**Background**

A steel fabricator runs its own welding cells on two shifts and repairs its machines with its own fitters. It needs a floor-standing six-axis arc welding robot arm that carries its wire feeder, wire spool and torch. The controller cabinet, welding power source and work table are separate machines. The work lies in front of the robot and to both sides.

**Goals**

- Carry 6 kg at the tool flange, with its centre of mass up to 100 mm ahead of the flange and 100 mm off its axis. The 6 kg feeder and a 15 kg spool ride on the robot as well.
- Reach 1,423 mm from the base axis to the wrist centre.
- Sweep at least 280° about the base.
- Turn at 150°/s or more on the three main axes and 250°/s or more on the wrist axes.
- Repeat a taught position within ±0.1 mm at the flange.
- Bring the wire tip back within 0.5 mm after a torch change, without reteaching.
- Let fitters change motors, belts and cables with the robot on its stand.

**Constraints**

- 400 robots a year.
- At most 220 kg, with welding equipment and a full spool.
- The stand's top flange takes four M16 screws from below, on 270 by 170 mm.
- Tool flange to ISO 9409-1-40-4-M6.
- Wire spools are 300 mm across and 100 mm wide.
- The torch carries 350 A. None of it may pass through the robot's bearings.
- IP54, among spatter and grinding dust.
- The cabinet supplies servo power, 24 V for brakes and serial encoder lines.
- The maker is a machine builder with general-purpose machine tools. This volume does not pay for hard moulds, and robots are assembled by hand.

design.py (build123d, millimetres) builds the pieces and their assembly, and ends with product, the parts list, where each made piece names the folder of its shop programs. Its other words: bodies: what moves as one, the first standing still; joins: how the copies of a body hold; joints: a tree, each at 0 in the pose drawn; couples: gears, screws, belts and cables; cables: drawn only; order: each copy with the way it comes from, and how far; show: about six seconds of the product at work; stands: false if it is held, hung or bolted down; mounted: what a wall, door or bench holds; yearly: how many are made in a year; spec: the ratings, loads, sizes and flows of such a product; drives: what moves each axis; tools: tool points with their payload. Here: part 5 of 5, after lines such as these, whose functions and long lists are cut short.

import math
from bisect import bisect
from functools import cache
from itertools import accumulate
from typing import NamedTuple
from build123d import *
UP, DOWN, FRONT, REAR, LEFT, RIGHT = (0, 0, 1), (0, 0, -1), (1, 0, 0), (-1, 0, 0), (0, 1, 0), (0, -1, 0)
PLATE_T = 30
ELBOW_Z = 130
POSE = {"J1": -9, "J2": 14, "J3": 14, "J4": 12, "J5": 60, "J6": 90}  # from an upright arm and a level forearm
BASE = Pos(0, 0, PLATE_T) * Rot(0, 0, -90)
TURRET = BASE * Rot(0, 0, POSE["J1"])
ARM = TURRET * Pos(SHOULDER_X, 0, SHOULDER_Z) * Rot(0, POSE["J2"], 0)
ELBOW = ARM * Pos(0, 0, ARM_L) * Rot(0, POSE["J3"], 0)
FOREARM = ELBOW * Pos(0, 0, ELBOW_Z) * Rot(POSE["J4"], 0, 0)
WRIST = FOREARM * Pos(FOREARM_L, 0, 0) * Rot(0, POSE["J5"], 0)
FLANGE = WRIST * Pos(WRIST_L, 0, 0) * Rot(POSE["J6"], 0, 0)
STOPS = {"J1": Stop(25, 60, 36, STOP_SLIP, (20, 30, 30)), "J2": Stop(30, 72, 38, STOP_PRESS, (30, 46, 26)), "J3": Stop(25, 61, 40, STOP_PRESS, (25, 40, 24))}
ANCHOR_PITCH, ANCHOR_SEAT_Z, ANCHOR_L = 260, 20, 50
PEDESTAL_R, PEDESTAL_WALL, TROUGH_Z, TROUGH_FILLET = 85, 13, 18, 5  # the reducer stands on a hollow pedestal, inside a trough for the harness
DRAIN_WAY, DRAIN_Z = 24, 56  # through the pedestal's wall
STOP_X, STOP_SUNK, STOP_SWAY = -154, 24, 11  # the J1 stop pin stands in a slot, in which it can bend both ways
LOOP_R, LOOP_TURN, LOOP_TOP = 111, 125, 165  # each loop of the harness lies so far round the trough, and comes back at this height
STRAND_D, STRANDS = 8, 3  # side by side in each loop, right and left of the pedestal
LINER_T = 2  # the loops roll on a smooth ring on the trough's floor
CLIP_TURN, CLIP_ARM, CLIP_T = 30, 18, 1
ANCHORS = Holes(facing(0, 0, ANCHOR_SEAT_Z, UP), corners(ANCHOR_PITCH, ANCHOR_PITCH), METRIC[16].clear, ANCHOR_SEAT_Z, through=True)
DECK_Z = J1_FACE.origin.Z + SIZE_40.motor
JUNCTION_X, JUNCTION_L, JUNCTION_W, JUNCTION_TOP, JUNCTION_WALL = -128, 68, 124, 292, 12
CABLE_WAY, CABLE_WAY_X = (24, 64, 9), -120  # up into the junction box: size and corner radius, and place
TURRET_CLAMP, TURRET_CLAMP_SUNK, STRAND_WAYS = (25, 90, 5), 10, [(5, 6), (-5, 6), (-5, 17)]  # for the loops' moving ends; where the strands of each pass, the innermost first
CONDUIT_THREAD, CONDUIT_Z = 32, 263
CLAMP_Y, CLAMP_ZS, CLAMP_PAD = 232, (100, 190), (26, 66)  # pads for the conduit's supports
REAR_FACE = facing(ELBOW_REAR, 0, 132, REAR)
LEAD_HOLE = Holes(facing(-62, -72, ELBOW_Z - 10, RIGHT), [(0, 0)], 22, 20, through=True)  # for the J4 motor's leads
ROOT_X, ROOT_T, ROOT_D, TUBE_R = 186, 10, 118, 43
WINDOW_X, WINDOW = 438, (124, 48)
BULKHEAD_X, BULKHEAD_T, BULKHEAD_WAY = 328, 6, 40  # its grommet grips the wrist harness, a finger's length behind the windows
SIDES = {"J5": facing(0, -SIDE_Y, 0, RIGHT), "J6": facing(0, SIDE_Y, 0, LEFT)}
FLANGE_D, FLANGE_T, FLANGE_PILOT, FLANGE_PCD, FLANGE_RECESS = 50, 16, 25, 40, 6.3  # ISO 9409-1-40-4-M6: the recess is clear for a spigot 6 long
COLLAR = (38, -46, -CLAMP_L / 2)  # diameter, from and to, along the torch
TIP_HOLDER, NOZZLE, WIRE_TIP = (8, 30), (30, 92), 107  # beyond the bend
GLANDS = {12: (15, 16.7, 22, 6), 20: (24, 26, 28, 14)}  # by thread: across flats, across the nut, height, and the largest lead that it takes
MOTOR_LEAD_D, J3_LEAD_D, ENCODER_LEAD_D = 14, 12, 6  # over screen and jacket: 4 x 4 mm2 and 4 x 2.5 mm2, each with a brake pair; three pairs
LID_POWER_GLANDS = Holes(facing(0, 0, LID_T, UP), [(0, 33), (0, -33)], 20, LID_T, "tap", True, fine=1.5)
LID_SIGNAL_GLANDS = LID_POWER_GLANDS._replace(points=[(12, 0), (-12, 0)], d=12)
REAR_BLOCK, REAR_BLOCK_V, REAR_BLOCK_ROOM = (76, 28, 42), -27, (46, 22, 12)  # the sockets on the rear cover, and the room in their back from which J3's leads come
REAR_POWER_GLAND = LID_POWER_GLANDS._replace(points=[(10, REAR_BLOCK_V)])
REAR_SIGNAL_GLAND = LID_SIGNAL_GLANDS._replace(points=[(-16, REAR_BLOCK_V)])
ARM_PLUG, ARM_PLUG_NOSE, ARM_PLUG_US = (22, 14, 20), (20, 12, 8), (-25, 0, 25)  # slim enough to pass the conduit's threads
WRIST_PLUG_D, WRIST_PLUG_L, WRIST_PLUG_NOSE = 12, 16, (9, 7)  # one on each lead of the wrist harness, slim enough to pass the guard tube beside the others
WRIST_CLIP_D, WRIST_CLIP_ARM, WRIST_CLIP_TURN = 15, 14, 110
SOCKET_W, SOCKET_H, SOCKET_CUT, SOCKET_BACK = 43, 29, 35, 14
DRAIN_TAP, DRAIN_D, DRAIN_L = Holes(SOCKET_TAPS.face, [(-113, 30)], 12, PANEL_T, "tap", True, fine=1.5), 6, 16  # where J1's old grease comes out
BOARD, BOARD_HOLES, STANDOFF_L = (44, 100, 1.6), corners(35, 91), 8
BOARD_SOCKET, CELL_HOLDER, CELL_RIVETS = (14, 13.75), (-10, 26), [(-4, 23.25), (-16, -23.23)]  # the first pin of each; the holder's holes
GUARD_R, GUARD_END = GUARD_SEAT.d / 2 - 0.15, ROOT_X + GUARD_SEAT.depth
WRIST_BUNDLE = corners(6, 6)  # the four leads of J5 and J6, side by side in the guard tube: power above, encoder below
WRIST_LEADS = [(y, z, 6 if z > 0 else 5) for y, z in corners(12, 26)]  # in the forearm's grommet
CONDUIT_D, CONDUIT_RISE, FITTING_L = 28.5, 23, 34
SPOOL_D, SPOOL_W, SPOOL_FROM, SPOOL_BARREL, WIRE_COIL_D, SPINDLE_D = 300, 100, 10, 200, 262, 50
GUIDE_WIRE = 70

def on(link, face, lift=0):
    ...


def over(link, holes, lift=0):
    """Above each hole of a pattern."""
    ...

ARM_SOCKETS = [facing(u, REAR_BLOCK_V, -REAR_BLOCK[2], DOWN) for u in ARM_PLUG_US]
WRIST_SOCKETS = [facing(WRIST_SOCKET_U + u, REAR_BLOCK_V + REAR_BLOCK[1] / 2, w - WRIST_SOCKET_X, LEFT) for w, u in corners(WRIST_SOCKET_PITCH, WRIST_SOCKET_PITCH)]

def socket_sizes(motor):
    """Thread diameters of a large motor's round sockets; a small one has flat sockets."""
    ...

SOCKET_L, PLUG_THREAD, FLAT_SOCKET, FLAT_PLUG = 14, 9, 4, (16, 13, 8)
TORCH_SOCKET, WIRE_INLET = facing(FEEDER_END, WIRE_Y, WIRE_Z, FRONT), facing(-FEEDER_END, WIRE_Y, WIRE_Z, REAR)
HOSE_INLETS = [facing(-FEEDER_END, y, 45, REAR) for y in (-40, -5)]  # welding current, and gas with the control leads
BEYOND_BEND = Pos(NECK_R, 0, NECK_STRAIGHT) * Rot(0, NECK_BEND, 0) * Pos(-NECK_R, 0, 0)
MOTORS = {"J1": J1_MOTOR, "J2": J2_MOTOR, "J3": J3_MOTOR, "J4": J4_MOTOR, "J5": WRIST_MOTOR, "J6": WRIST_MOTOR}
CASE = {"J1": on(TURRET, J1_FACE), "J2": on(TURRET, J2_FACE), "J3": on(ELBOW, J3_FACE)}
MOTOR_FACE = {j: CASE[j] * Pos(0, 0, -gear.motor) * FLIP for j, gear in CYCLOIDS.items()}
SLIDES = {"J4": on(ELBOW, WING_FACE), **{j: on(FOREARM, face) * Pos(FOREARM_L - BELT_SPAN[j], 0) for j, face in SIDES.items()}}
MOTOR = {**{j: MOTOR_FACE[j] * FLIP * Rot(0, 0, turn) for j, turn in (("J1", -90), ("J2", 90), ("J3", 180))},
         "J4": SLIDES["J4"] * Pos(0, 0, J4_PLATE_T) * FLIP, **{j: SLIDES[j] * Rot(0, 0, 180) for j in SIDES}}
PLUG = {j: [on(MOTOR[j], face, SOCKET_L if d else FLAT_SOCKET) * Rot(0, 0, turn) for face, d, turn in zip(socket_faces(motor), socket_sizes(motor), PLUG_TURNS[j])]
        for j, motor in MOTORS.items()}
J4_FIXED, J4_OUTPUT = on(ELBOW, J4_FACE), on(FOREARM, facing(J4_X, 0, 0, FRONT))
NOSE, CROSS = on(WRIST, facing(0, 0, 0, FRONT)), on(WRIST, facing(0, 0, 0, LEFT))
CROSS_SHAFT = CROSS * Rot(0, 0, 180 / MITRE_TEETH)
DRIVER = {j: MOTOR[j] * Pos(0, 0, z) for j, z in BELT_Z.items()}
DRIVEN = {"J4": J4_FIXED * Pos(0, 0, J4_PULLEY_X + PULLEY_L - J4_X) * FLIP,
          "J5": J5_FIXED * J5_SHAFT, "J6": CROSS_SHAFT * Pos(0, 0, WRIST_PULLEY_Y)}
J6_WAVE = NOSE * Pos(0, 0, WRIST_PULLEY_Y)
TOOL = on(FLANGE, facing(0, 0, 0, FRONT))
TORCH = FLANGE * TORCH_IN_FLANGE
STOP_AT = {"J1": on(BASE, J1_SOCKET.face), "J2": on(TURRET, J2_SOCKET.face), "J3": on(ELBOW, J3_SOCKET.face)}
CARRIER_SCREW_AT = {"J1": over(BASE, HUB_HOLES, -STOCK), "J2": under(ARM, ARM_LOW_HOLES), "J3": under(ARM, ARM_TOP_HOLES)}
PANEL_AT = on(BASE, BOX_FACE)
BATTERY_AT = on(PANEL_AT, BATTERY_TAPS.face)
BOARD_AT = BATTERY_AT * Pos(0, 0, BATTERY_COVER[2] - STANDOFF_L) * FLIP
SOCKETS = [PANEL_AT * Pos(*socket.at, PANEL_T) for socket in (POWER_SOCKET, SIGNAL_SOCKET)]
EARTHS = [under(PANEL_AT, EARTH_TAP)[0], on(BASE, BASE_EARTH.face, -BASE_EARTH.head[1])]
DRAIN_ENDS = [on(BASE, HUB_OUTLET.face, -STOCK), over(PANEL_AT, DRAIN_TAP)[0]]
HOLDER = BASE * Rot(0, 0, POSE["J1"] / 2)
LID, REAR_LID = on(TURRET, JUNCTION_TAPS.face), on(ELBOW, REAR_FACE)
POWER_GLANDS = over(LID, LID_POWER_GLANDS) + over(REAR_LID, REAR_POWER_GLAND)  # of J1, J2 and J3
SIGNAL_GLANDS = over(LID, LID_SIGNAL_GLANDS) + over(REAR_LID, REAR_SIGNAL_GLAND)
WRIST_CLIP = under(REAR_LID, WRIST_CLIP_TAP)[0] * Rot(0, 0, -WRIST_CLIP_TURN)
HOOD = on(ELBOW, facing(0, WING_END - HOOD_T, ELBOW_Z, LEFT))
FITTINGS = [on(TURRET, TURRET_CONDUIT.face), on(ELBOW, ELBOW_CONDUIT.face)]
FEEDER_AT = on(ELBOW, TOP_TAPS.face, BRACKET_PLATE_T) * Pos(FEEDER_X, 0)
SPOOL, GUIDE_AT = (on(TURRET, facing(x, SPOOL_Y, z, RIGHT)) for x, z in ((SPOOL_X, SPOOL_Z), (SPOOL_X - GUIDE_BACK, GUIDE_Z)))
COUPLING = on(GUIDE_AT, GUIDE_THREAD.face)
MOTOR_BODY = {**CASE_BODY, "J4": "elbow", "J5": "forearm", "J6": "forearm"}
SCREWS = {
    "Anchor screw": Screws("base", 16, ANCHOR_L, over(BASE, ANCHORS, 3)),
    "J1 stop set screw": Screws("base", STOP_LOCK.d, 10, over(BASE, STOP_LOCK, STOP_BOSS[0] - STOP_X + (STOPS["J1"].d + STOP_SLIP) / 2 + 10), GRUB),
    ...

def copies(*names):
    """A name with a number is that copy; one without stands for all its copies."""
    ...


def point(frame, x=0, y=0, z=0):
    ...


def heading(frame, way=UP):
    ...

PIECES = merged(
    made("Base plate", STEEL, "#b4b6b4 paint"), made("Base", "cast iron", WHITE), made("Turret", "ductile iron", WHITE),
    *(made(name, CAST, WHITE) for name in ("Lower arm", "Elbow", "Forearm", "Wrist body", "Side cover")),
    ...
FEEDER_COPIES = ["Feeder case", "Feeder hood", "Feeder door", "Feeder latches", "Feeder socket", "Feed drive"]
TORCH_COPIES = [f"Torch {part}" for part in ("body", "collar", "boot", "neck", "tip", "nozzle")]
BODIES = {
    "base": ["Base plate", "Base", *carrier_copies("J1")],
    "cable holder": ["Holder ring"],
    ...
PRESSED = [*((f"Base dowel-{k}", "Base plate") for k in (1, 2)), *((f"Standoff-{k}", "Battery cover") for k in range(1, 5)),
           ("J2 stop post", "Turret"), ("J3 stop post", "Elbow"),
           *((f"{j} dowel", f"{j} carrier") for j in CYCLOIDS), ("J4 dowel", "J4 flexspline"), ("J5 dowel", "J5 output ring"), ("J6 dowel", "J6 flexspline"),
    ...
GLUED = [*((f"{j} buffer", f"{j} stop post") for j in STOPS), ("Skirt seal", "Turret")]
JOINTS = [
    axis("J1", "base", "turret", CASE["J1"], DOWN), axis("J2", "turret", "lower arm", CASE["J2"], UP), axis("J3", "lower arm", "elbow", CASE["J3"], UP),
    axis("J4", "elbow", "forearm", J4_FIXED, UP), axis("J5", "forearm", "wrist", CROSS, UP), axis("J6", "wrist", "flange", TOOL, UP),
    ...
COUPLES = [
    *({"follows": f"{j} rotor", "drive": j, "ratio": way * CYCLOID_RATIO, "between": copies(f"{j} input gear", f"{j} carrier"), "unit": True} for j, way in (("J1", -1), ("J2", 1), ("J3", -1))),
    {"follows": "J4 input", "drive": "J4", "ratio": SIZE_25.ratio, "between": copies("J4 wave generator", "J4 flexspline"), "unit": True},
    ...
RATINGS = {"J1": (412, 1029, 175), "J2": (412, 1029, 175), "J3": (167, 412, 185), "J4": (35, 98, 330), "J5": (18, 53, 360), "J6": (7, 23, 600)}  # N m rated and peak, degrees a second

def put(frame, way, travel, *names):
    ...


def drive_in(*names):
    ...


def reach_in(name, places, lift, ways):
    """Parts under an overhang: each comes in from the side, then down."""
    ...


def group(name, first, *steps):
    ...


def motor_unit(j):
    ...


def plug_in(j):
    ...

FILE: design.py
def cycloid_steps(j):
    """The reducer with its O-rings and dowel, from the output side; the seal, then the motor with its gear, from the other."""
    return [group(f"{j} motor", motor_unit(j), put(MOTOR[j], UP, 55, f"{j} input gear"), *drive_in(f"{j} gear screw")),
            group(f"{j} reducer", [f"{j} reducer case", f"{j} main bearing", f"{j} carrier"],
                  {"put": copies(f"{j} case O-ring"), "in_place": "opened"}, put(CASE[j], UP, 14, f"{j} carrier O-ring", f"{j} dowel")),
            put(MOTOR_FACE[j], UP, 30, f"{j} lip seal"), put(CASE[j], UP, 90, f"@{j} reducer"), *drive_in(f"{j} case screw"),
            put(MOTOR_FACE[j], UP, 10, f"{j} grease nipple"), put(MOTOR_FACE[j], UP, 230, f"@{j} motor"), *drive_in(f"{j} motor screw"), *plug_in(j)]


def stop_steps(j):
    return [put(STOP_AT[j], UP, STOPS[j].socket + STOP_SUNK + 2, f"{j} stop post"), put(STOP_AT[j], UP, STOPS[j].sleeve[1] + 2, f"{j} buffer")]


def carrier_steps(j):
    return [put(CARRIER_SCREW_AT[j][0], UP, 10, f"{j} carrier washer"), *drive_in(f"{j} carrier screw")]


def end_steps(place, hub, washer, screw):
    return [put(place, UP, 28, hub), put(place, UP, 5, washer), *drive_in(screw)]


def belt_motor_steps(j, pulley, washer):
    tensioner = drive_in(f"{j} tensioning screw") if j in SIDES else []
    return [group(f"{j} motor", [f"{j} motor plate"], *tensioner, put(MOTOR[j], DOWN, 35, *motor_unit(j)), *drive_in(f"{j} motor screw"),
                  *end_steps(DRIVER[j], pulley, washer, f"{j} driver screw"), *(plug_in(j) if j in SIDES else [])),
            put(SLIDES[j], UP, 110, f"@{j} motor"), *drive_in(f"{j} slide screw"), {"put": copies(f"{j} belt"), "in_place": "threaded"}]  # the belt is laid round both pulleys before the plate is screwed down


def cartridge_group(name, frame, k, set_screw_name):
    """Each bearing is pressed by its inner ring, against the shaft's collar or the spacer, while its outer ring is free or slides."""
    def bearing(n):
        return f"Bevel outer ring-{n}", f"Bevel inner ring-{n}"

    return group(name, [f"Cartridge-{k}"], group(f"{name} shaft", [f"Bevel shaft-{k}"], put(frame, DOWN, 45, *bearing(2 * k))),
                 put(frame, UP, 48, f"@{name} shaft"), put(frame, DOWN, 40, f"Bevel spacer-{k}"), put(frame, DOWN, 20, *bearing(2 * k - 1)),
                 put(frame, UP, 20, f"Bevel seal-{k}"), put(frame, DOWN, 16, f"Gear shim-{k}"), put(frame, FRONT, 5, f"Bevel key-{2 * k - 1}", f"Bevel key-{2 * k}"),
                 put(frame, DOWN, 16, f"Mitre gear-{k}"), *drive_in(set_screw_name))


# The main harness is made on the bench with the junction lid, the turret clamp and all its plugs. It goes in, and is renewed, with the turret in place:
# each loop is drawn by a cord (or by the old harness) down the cable way, through the holder ring and out of the connector box, where a hand latches
# its clip and its contacts go into the two sockets. Its arm end passes both conduit threads, the conduit is closed round it, and it is plugged in through the hand hole.
# The wrist harness goes into the forearm with its grommet, before the motors; its slim plugs pass the guard tube, and meet the rear cover behind the elbow.
ORDER = [
    {"put": ["Base-1"]}, *stop_steps("J1"), *drive_in("J1 stop set screw"), put(BASE, DOWN, 110, "Drain fitting"),
    put(EARTHS[1], UP, 10, "Earth washer-2"), *drive_in("Base earth screw"),
    put(BASE, UP, 170, "Trough liner"), put(BASE, UP, 130, "Power harness clip"), *drive_in("Harness clip screw"), put(BASE, UP, 65, "Holder ring"),
    group("turret", ["Turret"], put(TURRET, RIGHT, 10, "Drum cap"), *drive_in("Drum cap screw"), *cycloid_steps("J1"), *cycloid_steps("J2"), *stop_steps("J2"),
          *(put(place, UP, 10, plug) for place, plug in zip(SCREWS["Drum plug"].places, copies("Drum plug"))),
          put(TURRET, DOWN, 50, "Skirt seal"), put(FITTINGS[0], UP, 14, "Turret conduit fitting")),
    put(BASE, UP, 60, "@turret"), *carrier_steps("J1"), put(TURRET, UP, 90, "Turret clamp"), *drive_in("Turret clamp screw"),
    group("base plate", ["Base plate"], put(BASE, UP, 15, "Base dowel")), put(BASE, DOWN, 15, "@base plate"),
    *(step for name, lift in (("Anchor washer", 12), ("Anchor screw", ANCHOR_L + 6))
      for step in reach_in(name, over(BASE, ANCHORS), lift, [heading(BASE, (0, y, 0)) for _, y in ANCHORS.points])),
    group("connector plate", ["Connector plate"], put(PANEL_AT, UP, 20, "Base socket", "Signal socket", "Drain port"), *drive_in("Socket screw", "Earth screw", "J1 vent screw"),
          put(PANEL_AT, DOWN, 10, "Earth washer-1"), put(PANEL_AT, DOWN, 10, "Earth nut")),
    put(PANEL_AT, UP, 15, "@connector plate"), *drive_in("Connector plate screw"),
    group("battery", ["Battery cover"], put(BATTERY_AT, UP, 10, "Standoff"), put(BOARD_AT, UP, 10, "Battery board"), *drive_in("Board screw")),
    put(BATTERY_AT, UP, 30, "@battery"), *drive_in("Battery cover screw"),
    group("junction", ["Junction lid"], put(LID, UP, 10, "Encoder gland-1", "Encoder gland-2"), put(LID, UP, 10, "Turret gland")),
    put(LID, UP, 55, "@junction"), *drive_in("Junction lid screw"),
    group("lower arm", ["Lower arm"], put(ARM, RIGHT, 14, "Window plug"), *drive_in("J2 vent screw", "J3 vent screw")),
    put(ARM, LEFT, 40, "@lower arm"), *carrier_steps("J2"),
    group("elbow", ["Elbow"], *cycloid_steps("J3"), *stop_steps("J3"), put(FITTINGS[1], UP, 14, "Elbow conduit fitting"),
          put(J4_FIXED, UP, 10, "J4 seal")),
    put(ARM, RIGHT, 40, "@elbow"), *carrier_steps("J3"),
    put(ARM, LEFT, 20, "Shoulder cover", "Elbow cover", "Conduit support"), *drive_in("Hub cover screw", "Conduit support screw"),
    cartridge_group("nose cartridge", NOSE, 2, "Nose gear set screw"), cartridge_group("cross cartridge", CROSS_SHAFT, 1, "Cross gear set screw"),
    group("wrist", ["Wrist body"], put(NOSE, UP, 60, "@nose cartridge"), *drive_in("Nose cartridge screw"),
          *end_steps(J6_WAVE, "J6 wave generator", "End washer-5", "J6 wave generator screw"),
          group("J6 reducer", ["J6 flexspline", "J6 circular spline", "J6 crossed rollers", "J6 seal"], put(NOSE, UP, 10, "J6 dowel")),
          put(NOSE, UP, 20, "@J6 reducer"), put(NOSE, UP, 48, "Nose cap"), *drive_in("Nose cap screw"),
          put(NOSE, UP, 10, "Tool flange"), *drive_in("Flange screw", "Wrist plug"),
          put(WRIST, UP, 12, "Wrist grease plug-1"), put(WRIST, DOWN, 12, "Wrist grease plug-2")),
    group("forearm", ["Forearm"], put(FOREARM, REAR, 10, "Guard tube"),
          group("J4 reducer", ["J4 flexspline", "J4 circular spline", "J4 crossed rollers", "J4 wave generator"], put(FOREARM, FRONT, 10, "J4 dowel")), put(FOREARM, REAR, 100, "@J4 reducer"),
          *drive_in("Forearm screw"), put(FOREARM, REAR, 25, "J4 pulley"), *drive_in("J4 pulley screw", "Throat screw"),
          {"put": copies("Forearm grommet"), "path": [[travel * v for v in heading(FOREARM, way)] for way, travel in ((FRONT, WINDOW_X - ROOT_X), (LEFT, 90))]},
          put(FOREARM, RIGHT, 10, "Tensioning pin-1"), put(FOREARM, LEFT, 10, "Tensioning pin-2"),
          group("J5 reducer", ["J5 output ring", "J5 fixed ring", "J5 crossed rollers", "J5 seal", "J5 wave generator"], put(CROSS, UP, 10, "J5 dowel")),
          put(NOSE, UP, 110, "@wrist"), put(CROSS, DOWN, 35, "@J5 reducer"),
          *drive_in("J5 reducer screw", "J5 output screw"), put(CROSS, UP, 50, "@cross cartridge"), *drive_in("Cross cartridge screw"),
          put(CROSS, UP, 36, "Support outer ring", "Support inner ring"), put(CROSS, UP, 24, "Support circlip"),
          *end_steps(DRIVEN["J5"], "Wrist pulley-2", "End washer-2", "J5 driven screw"), *end_steps(DRIVEN["J6"], "Wrist pulley-4", "End washer-4", "J6 driven screw"),
          *belt_motor_steps("J5", "Wrist pulley-1", "End washer-1"), *belt_motor_steps("J6", "Wrist pulley-3", "End washer-3")),
    put(FOREARM, FRONT, 95, "@forearm"), *drive_in("J4 reducer screw"), *belt_motor_steps("J4", "J4 motor pulley", "J4 end washer"),
    put(J4_FIXED, UP, 10, "Belt cover"), *drive_in("Belt cover screw"),
    put(FOREARM, RIGHT, 25, "Side cover-1"), put(FOREARM, LEFT, 25, "Side cover-2"), *drive_in("J5 cover screw", "J6 cover screw"),
    group("rear cover", ["Rear cover"], put(REAR_LID, UP, 10, "Elbow gland"), put(REAR_LID, UP, 10, "Encoder gland-3"), put(REAR_LID, DOWN, 10, "Elbow plug block"),
          *drive_in("Elbow block screw"), put(ELBOW, DOWN, 10, "Wrist harness plug"), put(REAR_LID, DOWN, 10, "Wrist harness clip"), *drive_in("Wrist clip screw")),
    put(REAR_LID, UP, 45, "@rear cover"), *drive_in("Rear cover screw"),
    *({"put": [plug], "path": [[travel * v for v in heading(ELBOW, way)] for way, travel in ((FRONT, 25), (LEFT, 120))]} for plug in copies("Arm harness plug")),
    put(ELBOW, LEFT, 10, "Hatch cover"), *drive_in("Hatch cover screw"), *plug_in("J4"), put(ELBOW, RIGHT, 20, "Elbow grommet"),
    put(HOOD, DOWN, 140, "Hood"), *drive_in("Hood side screw", "Hood rear screw"),
    put(ELBOW, UP, 10, "Feeder plate"), *drive_in("Feeder plate screw"), put(ELBOW, UP, 15, *FEEDER_COPIES), *drive_in("Feeder screw"),
    group("torch bracket", ["Torch bracket"], put(TOOL, DOWN, 10, "Tool dowel-2"), put(TOOL, UP, 20, "Insulating bush")),
    put(TOOL, UP, 10, "Tool dowel-1"), put(TOOL, UP, 12, "Insulating disc"), put(TOOL, UP, 12, "@torch bracket"), put(TOOL, UP, 10, "Bush washer"), *drive_in("Torch bracket screw"),
    put(TORCH, REAR, 10, "Torch clamp"), *drive_in("Torch clamp screw"), put(TORCH, UP, 75, *TORCH_COPIES), *drive_in("Pinch screw"),
    group("spool holder", ["Spool bracket"], put(SPOOL, UP, 10, "Spool cover back"), put(SPOOL, UP, 25, "Spool spindle", "Spool hub"), put(SPOOL, DOWN, 16, "Spindle nut"),
          put(GUIDE_AT, UP, 10, "Wire guide"), *drive_in("Wire guide screw"), put(COUPLING, UP, 22, "Wire coupling")),
    put(TURRET, UP, 20, "@spool holder"), *drive_in("Spool bracket screw"),
    put(SPOOL, UP, 120, "Spool", "Welding wire"), put(SPOOL, UP, 16, "Hub nut"), put(SPOOL, UP, 34, "Spool cover lid"),
]

LINKS = {"base": BASE, "cable holder": HOLDER, "turret": TURRET, "lower arm": ARM, "elbow": ELBOW, "forearm": FOREARM, "wrist": WRIST, "flange": FLANGE}


def via(body, *spots):
    """Points on a link: x, y, z, and perhaps the way that the cable runs there."""
    return [[body, point(LINKS[body], *spot[:3]), *(heading(LINKS[body], way) for way in spot[3:])] for spot in spots]


def port(body, frame, z=0, way=UP, x=0, y=0):
    return [[body, point(frame, x, y, z), heading(frame, way)]]


def into_plug(j, k):
    d = socket_sizes(MOTORS[j])[k]
    return port(MOTOR_BODY[j], PLUG[j][k], d / 2 + 4 if d else FLAT_PLUG[2] / 2, REAR, 1.2 * d or FLAT_PLUG[0] / 2)


def out_of_gland(body, place, d):
    return port(body, place, -8) + port(body, place, GLANDS[d][2])


EARTH_LEAD = "#8db600 plastic"


def cable(d, *runs, finish="black rubber"):
    return {"d": d, "finish": finish, "through": [spot for run in runs for spot in run]}


def beside(body, path, left, above=0):
    """Alongside a path of (x, y, z, way) points."""
    spots = []
    for *at, way in path:
        ahead, across = Vector(way).normalized(), Vector(UP).cross(Vector(way)).normalized()
        spots.append((*(Vector(at) + across * left + ahead.cross(across) * above), way))
    return via(body, *spots)


def in_trough(body, side, r, turn, z, along=1, rise=0):
    """So many degrees round from the rear, on the left (side 1) or the right; the strand runs on round the trough, or back, and up."""
    sine, cosine = math.sin(math.radians(turn)), math.cos(math.radians(turn))
    return via(body, (-r * cosine, side * r * sine, z, (along * sine, side * along * cosine, rise)))


def in_clamp(side, k, z=TURRET_CLAMP[2]):
    x, y = STRAND_WAYS[k]
    return via("turret", (CABLE_WAY_X + x, side * y, DECK_Z + z, UP))


PANEL_SLACK = {-1: [(-201, -22, 44, (0, 1, -0.25)), (-203, 8, 36, (0, 1, -0.2)), (-169, 43, 28, (1, 0, -0.1)), (-137, 24, 25, (0.5, -0.87, 0))],  # the connector plate comes back 100
               1: [(-193, -14, 73, (0.25, -1, -0.4)), (-160, -41, 50, (1, 0, -0.3)), (-128, -19, 41, (0.4, 0.9, -0.2)), (-116, 14, 34, (0.4, 0.9, -0.22))]}


def strand(side, k, socket, u, v):
    """From a socket to its clip, round the trough's liner, up through the holder ring, back over it, and up into the turret's clamp. k counts from the pedestal."""
    out, low = (k - 1) * STRAND_D, TROUGH_Z + LINER_T + CLIP_T + STRAND_D / 2
    ring_r, r = LOOP_R + out, (LOOP_TOP - low) / 2
    spots = in_trough("base", side, ring_r, CLIP_TURN, low) + in_trough("cable holder", side, ring_r, LOOP_TURN - 45, low)
    for a in map(math.radians, range(0, 181, 45)):
        spots += in_trough("cable holder", side, ring_r, LOOP_TURN + math.degrees(r * math.sin(a) / ring_r), low + r - r * math.cos(a), math.cos(a), math.sin(a))
    spots += in_trough("cable holder", side, ring_r, LOOP_TURN - 35, LOOP_TOP, -1) + in_trough("turret", side, ring_r, 38, LOOP_TOP, -1)
    return cable(STRAND_D, port("base", SOCKETS[socket], -SOCKET_BACK, DOWN, u, v), beside("base", PANEL_SLACK[side], side * out), spots,
                 in_clamp(side, k, -TURRET_CLAMP_SUNK), in_clamp(side, k))


def turret_leads(j, plug, side, k, gland, *outside):
    """From the turret's clamp to a gland in the lid, and on in a jacket to the motor."""
    d, thread = (ENCODER_LEAD_D, LID_SIGNAL_GLANDS.d) if plug else (MOTOR_LEAD_D, LID_POWER_GLANDS.d)
    return [cable(min(d, STRAND_D), in_clamp(side, k), port("turret", gland, -8)),
            cable(d, out_of_gland("turret", gland, thread), via("turret", *outside), into_plug(j, plug))]


def arm_cables(plug, side, k, u, v, *bow):
    """From the turret's clamp into the conduit, and out of it to a plug in the elbow."""
    (x, y), rise = STRAND_WAYS[k], CONDUIT_Z - v - DECK_Z - TURRET_CLAMP[2]
    return [cable(STRAND_D, in_clamp(side, k), via("turret", ((CABLE_WAY_X + x + JUNCTION_X + u) / 2, side * y + rise, CONDUIT_Z - v, (-0.25, 1, 0))), port("turret", FITTINGS[0], -6, UP, u, v),
                  port("turret", FITTINGS[0], 10, UP, u, v)),
            cable(STRAND_D, *(port("elbow", FITTINGS[1], along, DOWN, u, v) for along in (10, -12)), via("elbow", *bow),
                  port("elbow", on(REAR_LID, ARM_SOCKETS[plug]), ARM_PLUG[2], DOWN))]


WRIST_LOOP = [(-64, 44, 94, FRONT), (-34, 14, 90, RIGHT), (-33, -14, 92, RIGHT), (-2, -45, 100, (1, 0, 0.2)), (30, -14, 110, (0.2, 1, 0.3)),
              (60, 12, 124, (1, 0, 0.2)), (102, 0, ELBOW_Z, FRONT)]


def wrist_lead(j, k, n, *inside):
    """From its plug through the clip on the rear cover, round a slack loop and along the J4 axis through the guard tube, to the forearm's grommet."""
    (y, z), (*way, d) = WRIST_BUNDLE[n], WRIST_LEADS[n]
    return cable(d, port("elbow", on(REAR_LID, WRIST_SOCKETS[n]), WRIST_PLUG_L), port("elbow", WRIST_CLIP, CLIP_T + WRIST_CLIP_D / 2 - y, LEFT, WRIST_CLIP_ARM - z),
                 beside("elbow", WRIST_LOOP, y, z), via("forearm", (GUARD_END, y, z, FRONT), (BULKHEAD_X - BULKHEAD_T, *way, FRONT), (BULKHEAD_X + 2, *way, FRONT), *inside), into_plug(j, k))


def j4_lead(k, way, *outside):
    """From the underside of the elbow's plug block, through the grommet beside it."""
    x, y, z = LEAD_HOLE.face.origin
    return cable(6 - k, via("elbow", (x, 10 * k - 33, REAR_FACE.origin.Z - REAR_BLOCK_V - REAR_BLOCK[1] / 2, DOWN), (x, y + 19, z + 5 * way, RIGHT), (x, y, z + 5 * way, RIGHT), *outside),
                 into_plug("J4", k))


# Supplies, all from the controller's cabinet, which is left out; its stop buttons and gate switch drop the drives' contactors, the brakes and the arc.
#   Motor power, 3 x 200 V from one drive for each axis, with earth: J1 9 A (27 peak), J2 12 A (36 peak), J3 6 A (18 peak), J4 1.6 A, J5 and J6 0.9 A (3 peak).
#   Brakes, 24 V from one output for each axis: J1 and J2 0.8 A, J3 0.6 A, J4 to J6 0.3 A.
#     Both come in at the base socket: J1 to J3 on its nine 40 A contacts, J4 to J6 and the brakes on 21 of its 10 A ones.
#     Cores: 4 mm2 for J1, J2 and earth (3.4 across), 2.5 mm2 for J3 (2.7), 0.5 mm2 for J4 to J6 and the brakes (1.5); the cabinet fuses each drive and the 24 V, and each drive trips on its motor's overload.
#     Inside the robot the harness has no jacket. It is six strands 8 across, each of loose fine-wire ETFE cores in a screening braid:
#       right loop: J4 to J6 (15 x 0.5); J3 and earth (3 x 2.5, 1 x 4, 2 x 0.5); J2 (3 x 4, 2 x 0.5);
#       left loop: the encoders of J1 and J2 (6 pairs); those of J3 to J6 (12 pairs); J1 (3 x 4, 2 x 0.5).
#     From the glands to the motors, where nothing flexes, each lead has its own earth core and a jacket: J1 and J2 14 across, J3 12, in M20 glands.
#   Earth: from the base socket to the screw in the connector plate and on to the screw in the base, each on a toothed washer;
#     and by a core in each power lead to its motor's frame, which earths the link that it is bolted to. The lower arm and the wrist hold no live part.
#   Encoders, 5 V 0.1 A each and one serial pair to each drive: the signal socket, the two encoder strands, and each motor's encoder lead.
#   Encoder memory, 3.6 V 0.1 mA from the cell on the battery board, which lasts over two years: its lead joins the encoder strands at their socket.
#   J3 to J6 go on in three strands in the divisible conduit, and plug into the elbow's block: J3 power and brake (23 A contacts), J4 to J6 power and brakes (9 A),
#     and the encoders. The block's own leads end in the plugs of J3 and J4; the wrist harness for J5 and J6 has a plug at each end of its four leads (5 A).
#   Welding current, 350 A from the power source: the thick hose to the feeder, then the torch hose.
#   Feed motor 24 V 3.5 A, gas valve 24 V 0.3 A, and the torch's shock sensor in the stop circuit: the gas and control hose to the feeder, then the torch hose.
# Each harness loop rolls from 42 to 208 degrees round the trough over J1's range, on a radius of 70: 8.7 strands' or 20 cores' diameters. The two stay 30 degrees apart.
# The wrist harness has over 500 free between its clip and its grommet, so J4 twists it by under 360 degrees a metre; its loop lets the rear cover come back 100.
# The conduit has 600 free above its upper support, and keeps a radius of three diameters over J3's range.
# The wire conduit lets the torch work anywhere before the robot; with it fitted, the controller keeps the arm from folding under itself.
CABLES = [
    *(strand(-1, k, 0, -27 - 9 * k, 0) for k in range(STRANDS)), strand(1, 0, 1, 10, 10), strand(1, 1, 1, 22, 10), strand(1, 2, 0, 46, -10),
    cable(4, port("base", BOARD_AT, BOARD[2], UP, *BOARD_SOCKET), via("base", (-208, 70, 98), (-208, 30, 118)), port("base", SOCKETS[1], -SOCKET_BACK, UP, 8, -10), finish="grey plastic"),
    cable(4, port("base", SOCKETS[0], -SOCKET_BACK, DOWN, -45, -8), via("base", (-210, -78, 85)), port("base", EARTHS[0], 8, DOWN), finish=EARTH_LEAD),
    cable(4, port("base", EARTHS[0], 8), via("base", (-208, -54, 111)), port("base", EARTHS[1], 4, DOWN), finish=EARTH_LEAD),
    cable(DRAIN_D, port("base", DRAIN_ENDS[0], DRAIN_L), via("base", (-30, 0, DRAIN_Z, REAR), (-88, 0, DRAIN_Z, REAR), (-129, -33, DRAIN_Z), (-180, -67, DRAIN_Z)),
          port("base", DRAIN_ENDS[1], -DRAIN_L), finish="#d8d4c4 plastic"),
    *turret_leads("J1", 0, 1, 2, POWER_GLANDS[0], (-100, 62, 374, (1, 0.9, 0.35))),
    *turret_leads("J1", 1, 1, 0, SIGNAL_GLANDS[0], (-94, 32, 404)),
    *turret_leads("J2", 1, 1, 0, SIGNAL_GLANDS[1], (-112, -56, 395), (-20, -100, 360), (90, -152, 312), (135, -200, 311)),
    *turret_leads("J2", 0, -1, 2, POWER_GLANDS[1], (-92, -68, 374, (1, -0.8, 0)), (-18, -108, 325), (92, -153, 278)),
    *arm_cables(0, -1, 0, 5, 3, (44, -30, 160, REAR)), *arm_cables(1, -1, 1, 0, -6, (38, -8, 168, REAR)), *arm_cables(2, 1, 1, -5, 3, (36, 14, 152, REAR)),

    cable(CONDUIT_D, port("turret", FITTINGS[0], 10), port("turret", FITTINGS[0], FITTING_L),
          via("turret", (-44, 192, 247, (1, 0.15, 0)), (80, 279, 232), (121, 312, 246), (161, 334, 288)),
          via("lower arm", (-3, 324, -32), (0, 267, 42), *((0, CLAMP_Y + CONDUIT_RISE, z + dz, UP) for z in CLAMP_ZS for dz in (-12, 12)), (5, 259, 300), (24, 268, 420), (52, 274, 520)),
          via("elbow", (70, 256, 62), (78, 220, 108), (83, 166, 137)), port("elbow", FITTINGS[1], FITTING_L, DOWN), port("elbow", FITTINGS[1], 10, DOWN), finish="#3c3c40 plastic"),
    cable(J3_LEAD_D, out_of_gland("elbow", POWER_GLANDS[2], REAR_POWER_GLAND.d), via("elbow", (-184, 8, 100, DOWN), (-150, -8, 28), (-94, -46, 2)), into_plug("J3", 0)),
    cable(ENCODER_LEAD_D, out_of_gland("elbow", SIGNAL_GLANDS[2], REAR_SIGNAL_GLAND.d), via("elbow", (-164, -50, 122), (-135, -125, 66), (-98, -148, 52)), into_plug("J3", 1)),
    j4_lead(0, 1, (-35, -112, 166)), j4_lead(1, -1, (-65, -107, 97), (-38, -117, 93)),
    wrist_lead("J5", 0, 0, (354, 9, 24, (1, 0.2, 0.6))), wrist_lead("J5", 1, 3, (366, 24, -27, (1, 0.7, 0))),
    wrist_lead("J6", 0, 1, (385, -12, 29, FRONT), (426, -12, 29, FRONT)), wrist_lead("J6", 1, 2, (385, -24, -27, (1, -0.3, 0)), (428, -35, -27, FRONT)),
    cable(38, port("elbow", on(FEEDER_AT, TORCH_SOCKET), 16), via("elbow", (123, 59, 293), (294, 77, 275)), via("forearm", (500, 120, 100), (623, 107, 92), (695, 41, 94), (709, -64, 84), (700, -132, 39)),
          via("flange", (-54, 27, 171), (26, 4, 162)), port("flange", TORCH, COLLAR[1]), finish="#2a2a2d plastic"),
    cable(1.2, port("turret", SPOOL, GUIDE_WIRE, (0.1, 1, 0), 0.5 - WIRE_COIL_D / 2, 14), port("turret", COUPLING, -33), port("turret", COUPLING, -10), finish="copper"),
    cable(10, port("turret", COUPLING, 46), via("turret", (-205, -247, 763), (-330, -210, 914), (-410, -132, 1032), (-405, -61, 1110)),
          via("elbow", (-707, 26, -23), (-600, 70, 190)), port("elbow", on(FEEDER_AT, WIRE_INLET), 18, DOWN)),
    cable(22, port("elbow", on(FEEDER_AT, HOSE_INLETS[0]), 14), via("elbow", (-345, -15, 190)), via("turret", (20, 50, 1020), (0, 63, 853), (-10, 93, 643), (-110, 137, 440), (-235, 70, 350), (-250, -130, 290)),
          via("base", (-270, -192, 160), (-205, -225, 42), (-119, -277, 12 - PLATE_T, (1, -0.4, 0)), (47, -333, 12 - PLATE_T, (1, -0.3, 0)))),
    cable(16, port("elbow", on(FEEDER_AT, HOSE_INLETS[1]), 14), via("elbow", (-345, 20, 190)), via("turret", (20, 76, 1020), (0, 88, 853), (-10, 118, 660), (-110, 166, 440), (-255, 85, 325), (-280, -90, 250)),
          via("base", (-238, -162, 188), (-202, -181, 130), (-193, -176, 51), (-120, -193, 9 - PLATE_T, (1, -0.3, 0)), (132, -285, 9 - PLATE_T, (1, -0.4, 0)))),
]

SEAM = [(-19, 11, -2, 1, -5, -21), (-9, 4, 7, 2, -9, -12), (3, 0, 12, 2, -13, 0), (16, 0, 12, 1, -15, 13), (28, 4, 7, -1, -16, 26)]


def move(angles, seconds, **more):
    return {"move": dict(zip((*POSE, "spool"), angles)), "seconds": seconds, **more}


SHOW = [
    move((-85, -22, -12, -35, -25, -60), 1.1), move(SEAM[0], 1),
    *(move((*angles, -45 * k), 0.55, steady=True) for k, angles in enumerate(SEAM) if k),
    move((82, -15, -15, 30, -30, 45), 1), move((0,) * 6, 1),
]

# Each cover is set in liquid gasket, and each screw but the earth screws in thread locker; neither is drawn
product = {
    "name": "Six-axis arc welding robot, 6 kg",
    "yearly": 400,
    "pieces": PIECES,
    "bodies": {body: copies(*names, *(name for name, kind in SCREWS.items() if kind.body == body)) for body, names in BODIES.items()},
    "joins": [*([*copies(*pair), "press"] for pair in PRESSED), *([*copies(*pair), "glue"] for pair in GLUED),
              [*copies("Torch clamp", "Torch body"), "clamp"], [*copies("Spool cover lid", "Spool cover back"), "snap"]],
    "joints": JOINTS,
    "couples": COUPLES,
    "drives": [{"joint": j, "by": copies(f"{j} stator", f"{j} rotor"), "rated": rated, "peak": peak, "speed": speed, "brake": True, **({"with": "J5"} if j == "J6" else {})}
               for j, (rated, peak, speed) in RATINGS.items()],
    "tools": [{"on": "Tool flange-1", "at": point(TOOL), "payload_kg": 6}],
    "cables": CABLES,
    "order": ORDER,
    "show": SHOW,
    "stands": False,
    "mounted": copies("Base plate"),
    "spec": {"grams": 145000 + 24000 + 30000, "ip": 54, "mates": [["Tool flange-1", f"PCD {FLANGE_PCD}"]],
             "flows": [{"of": "argon", "bar": 0.2, "in": point(TORCH, z=COLLAR[1] + 12), "out": point(TORCH * BEYOND_BEND, 6.5, 0, NOZZLE[1] - 20), "bore": 2}]},
}
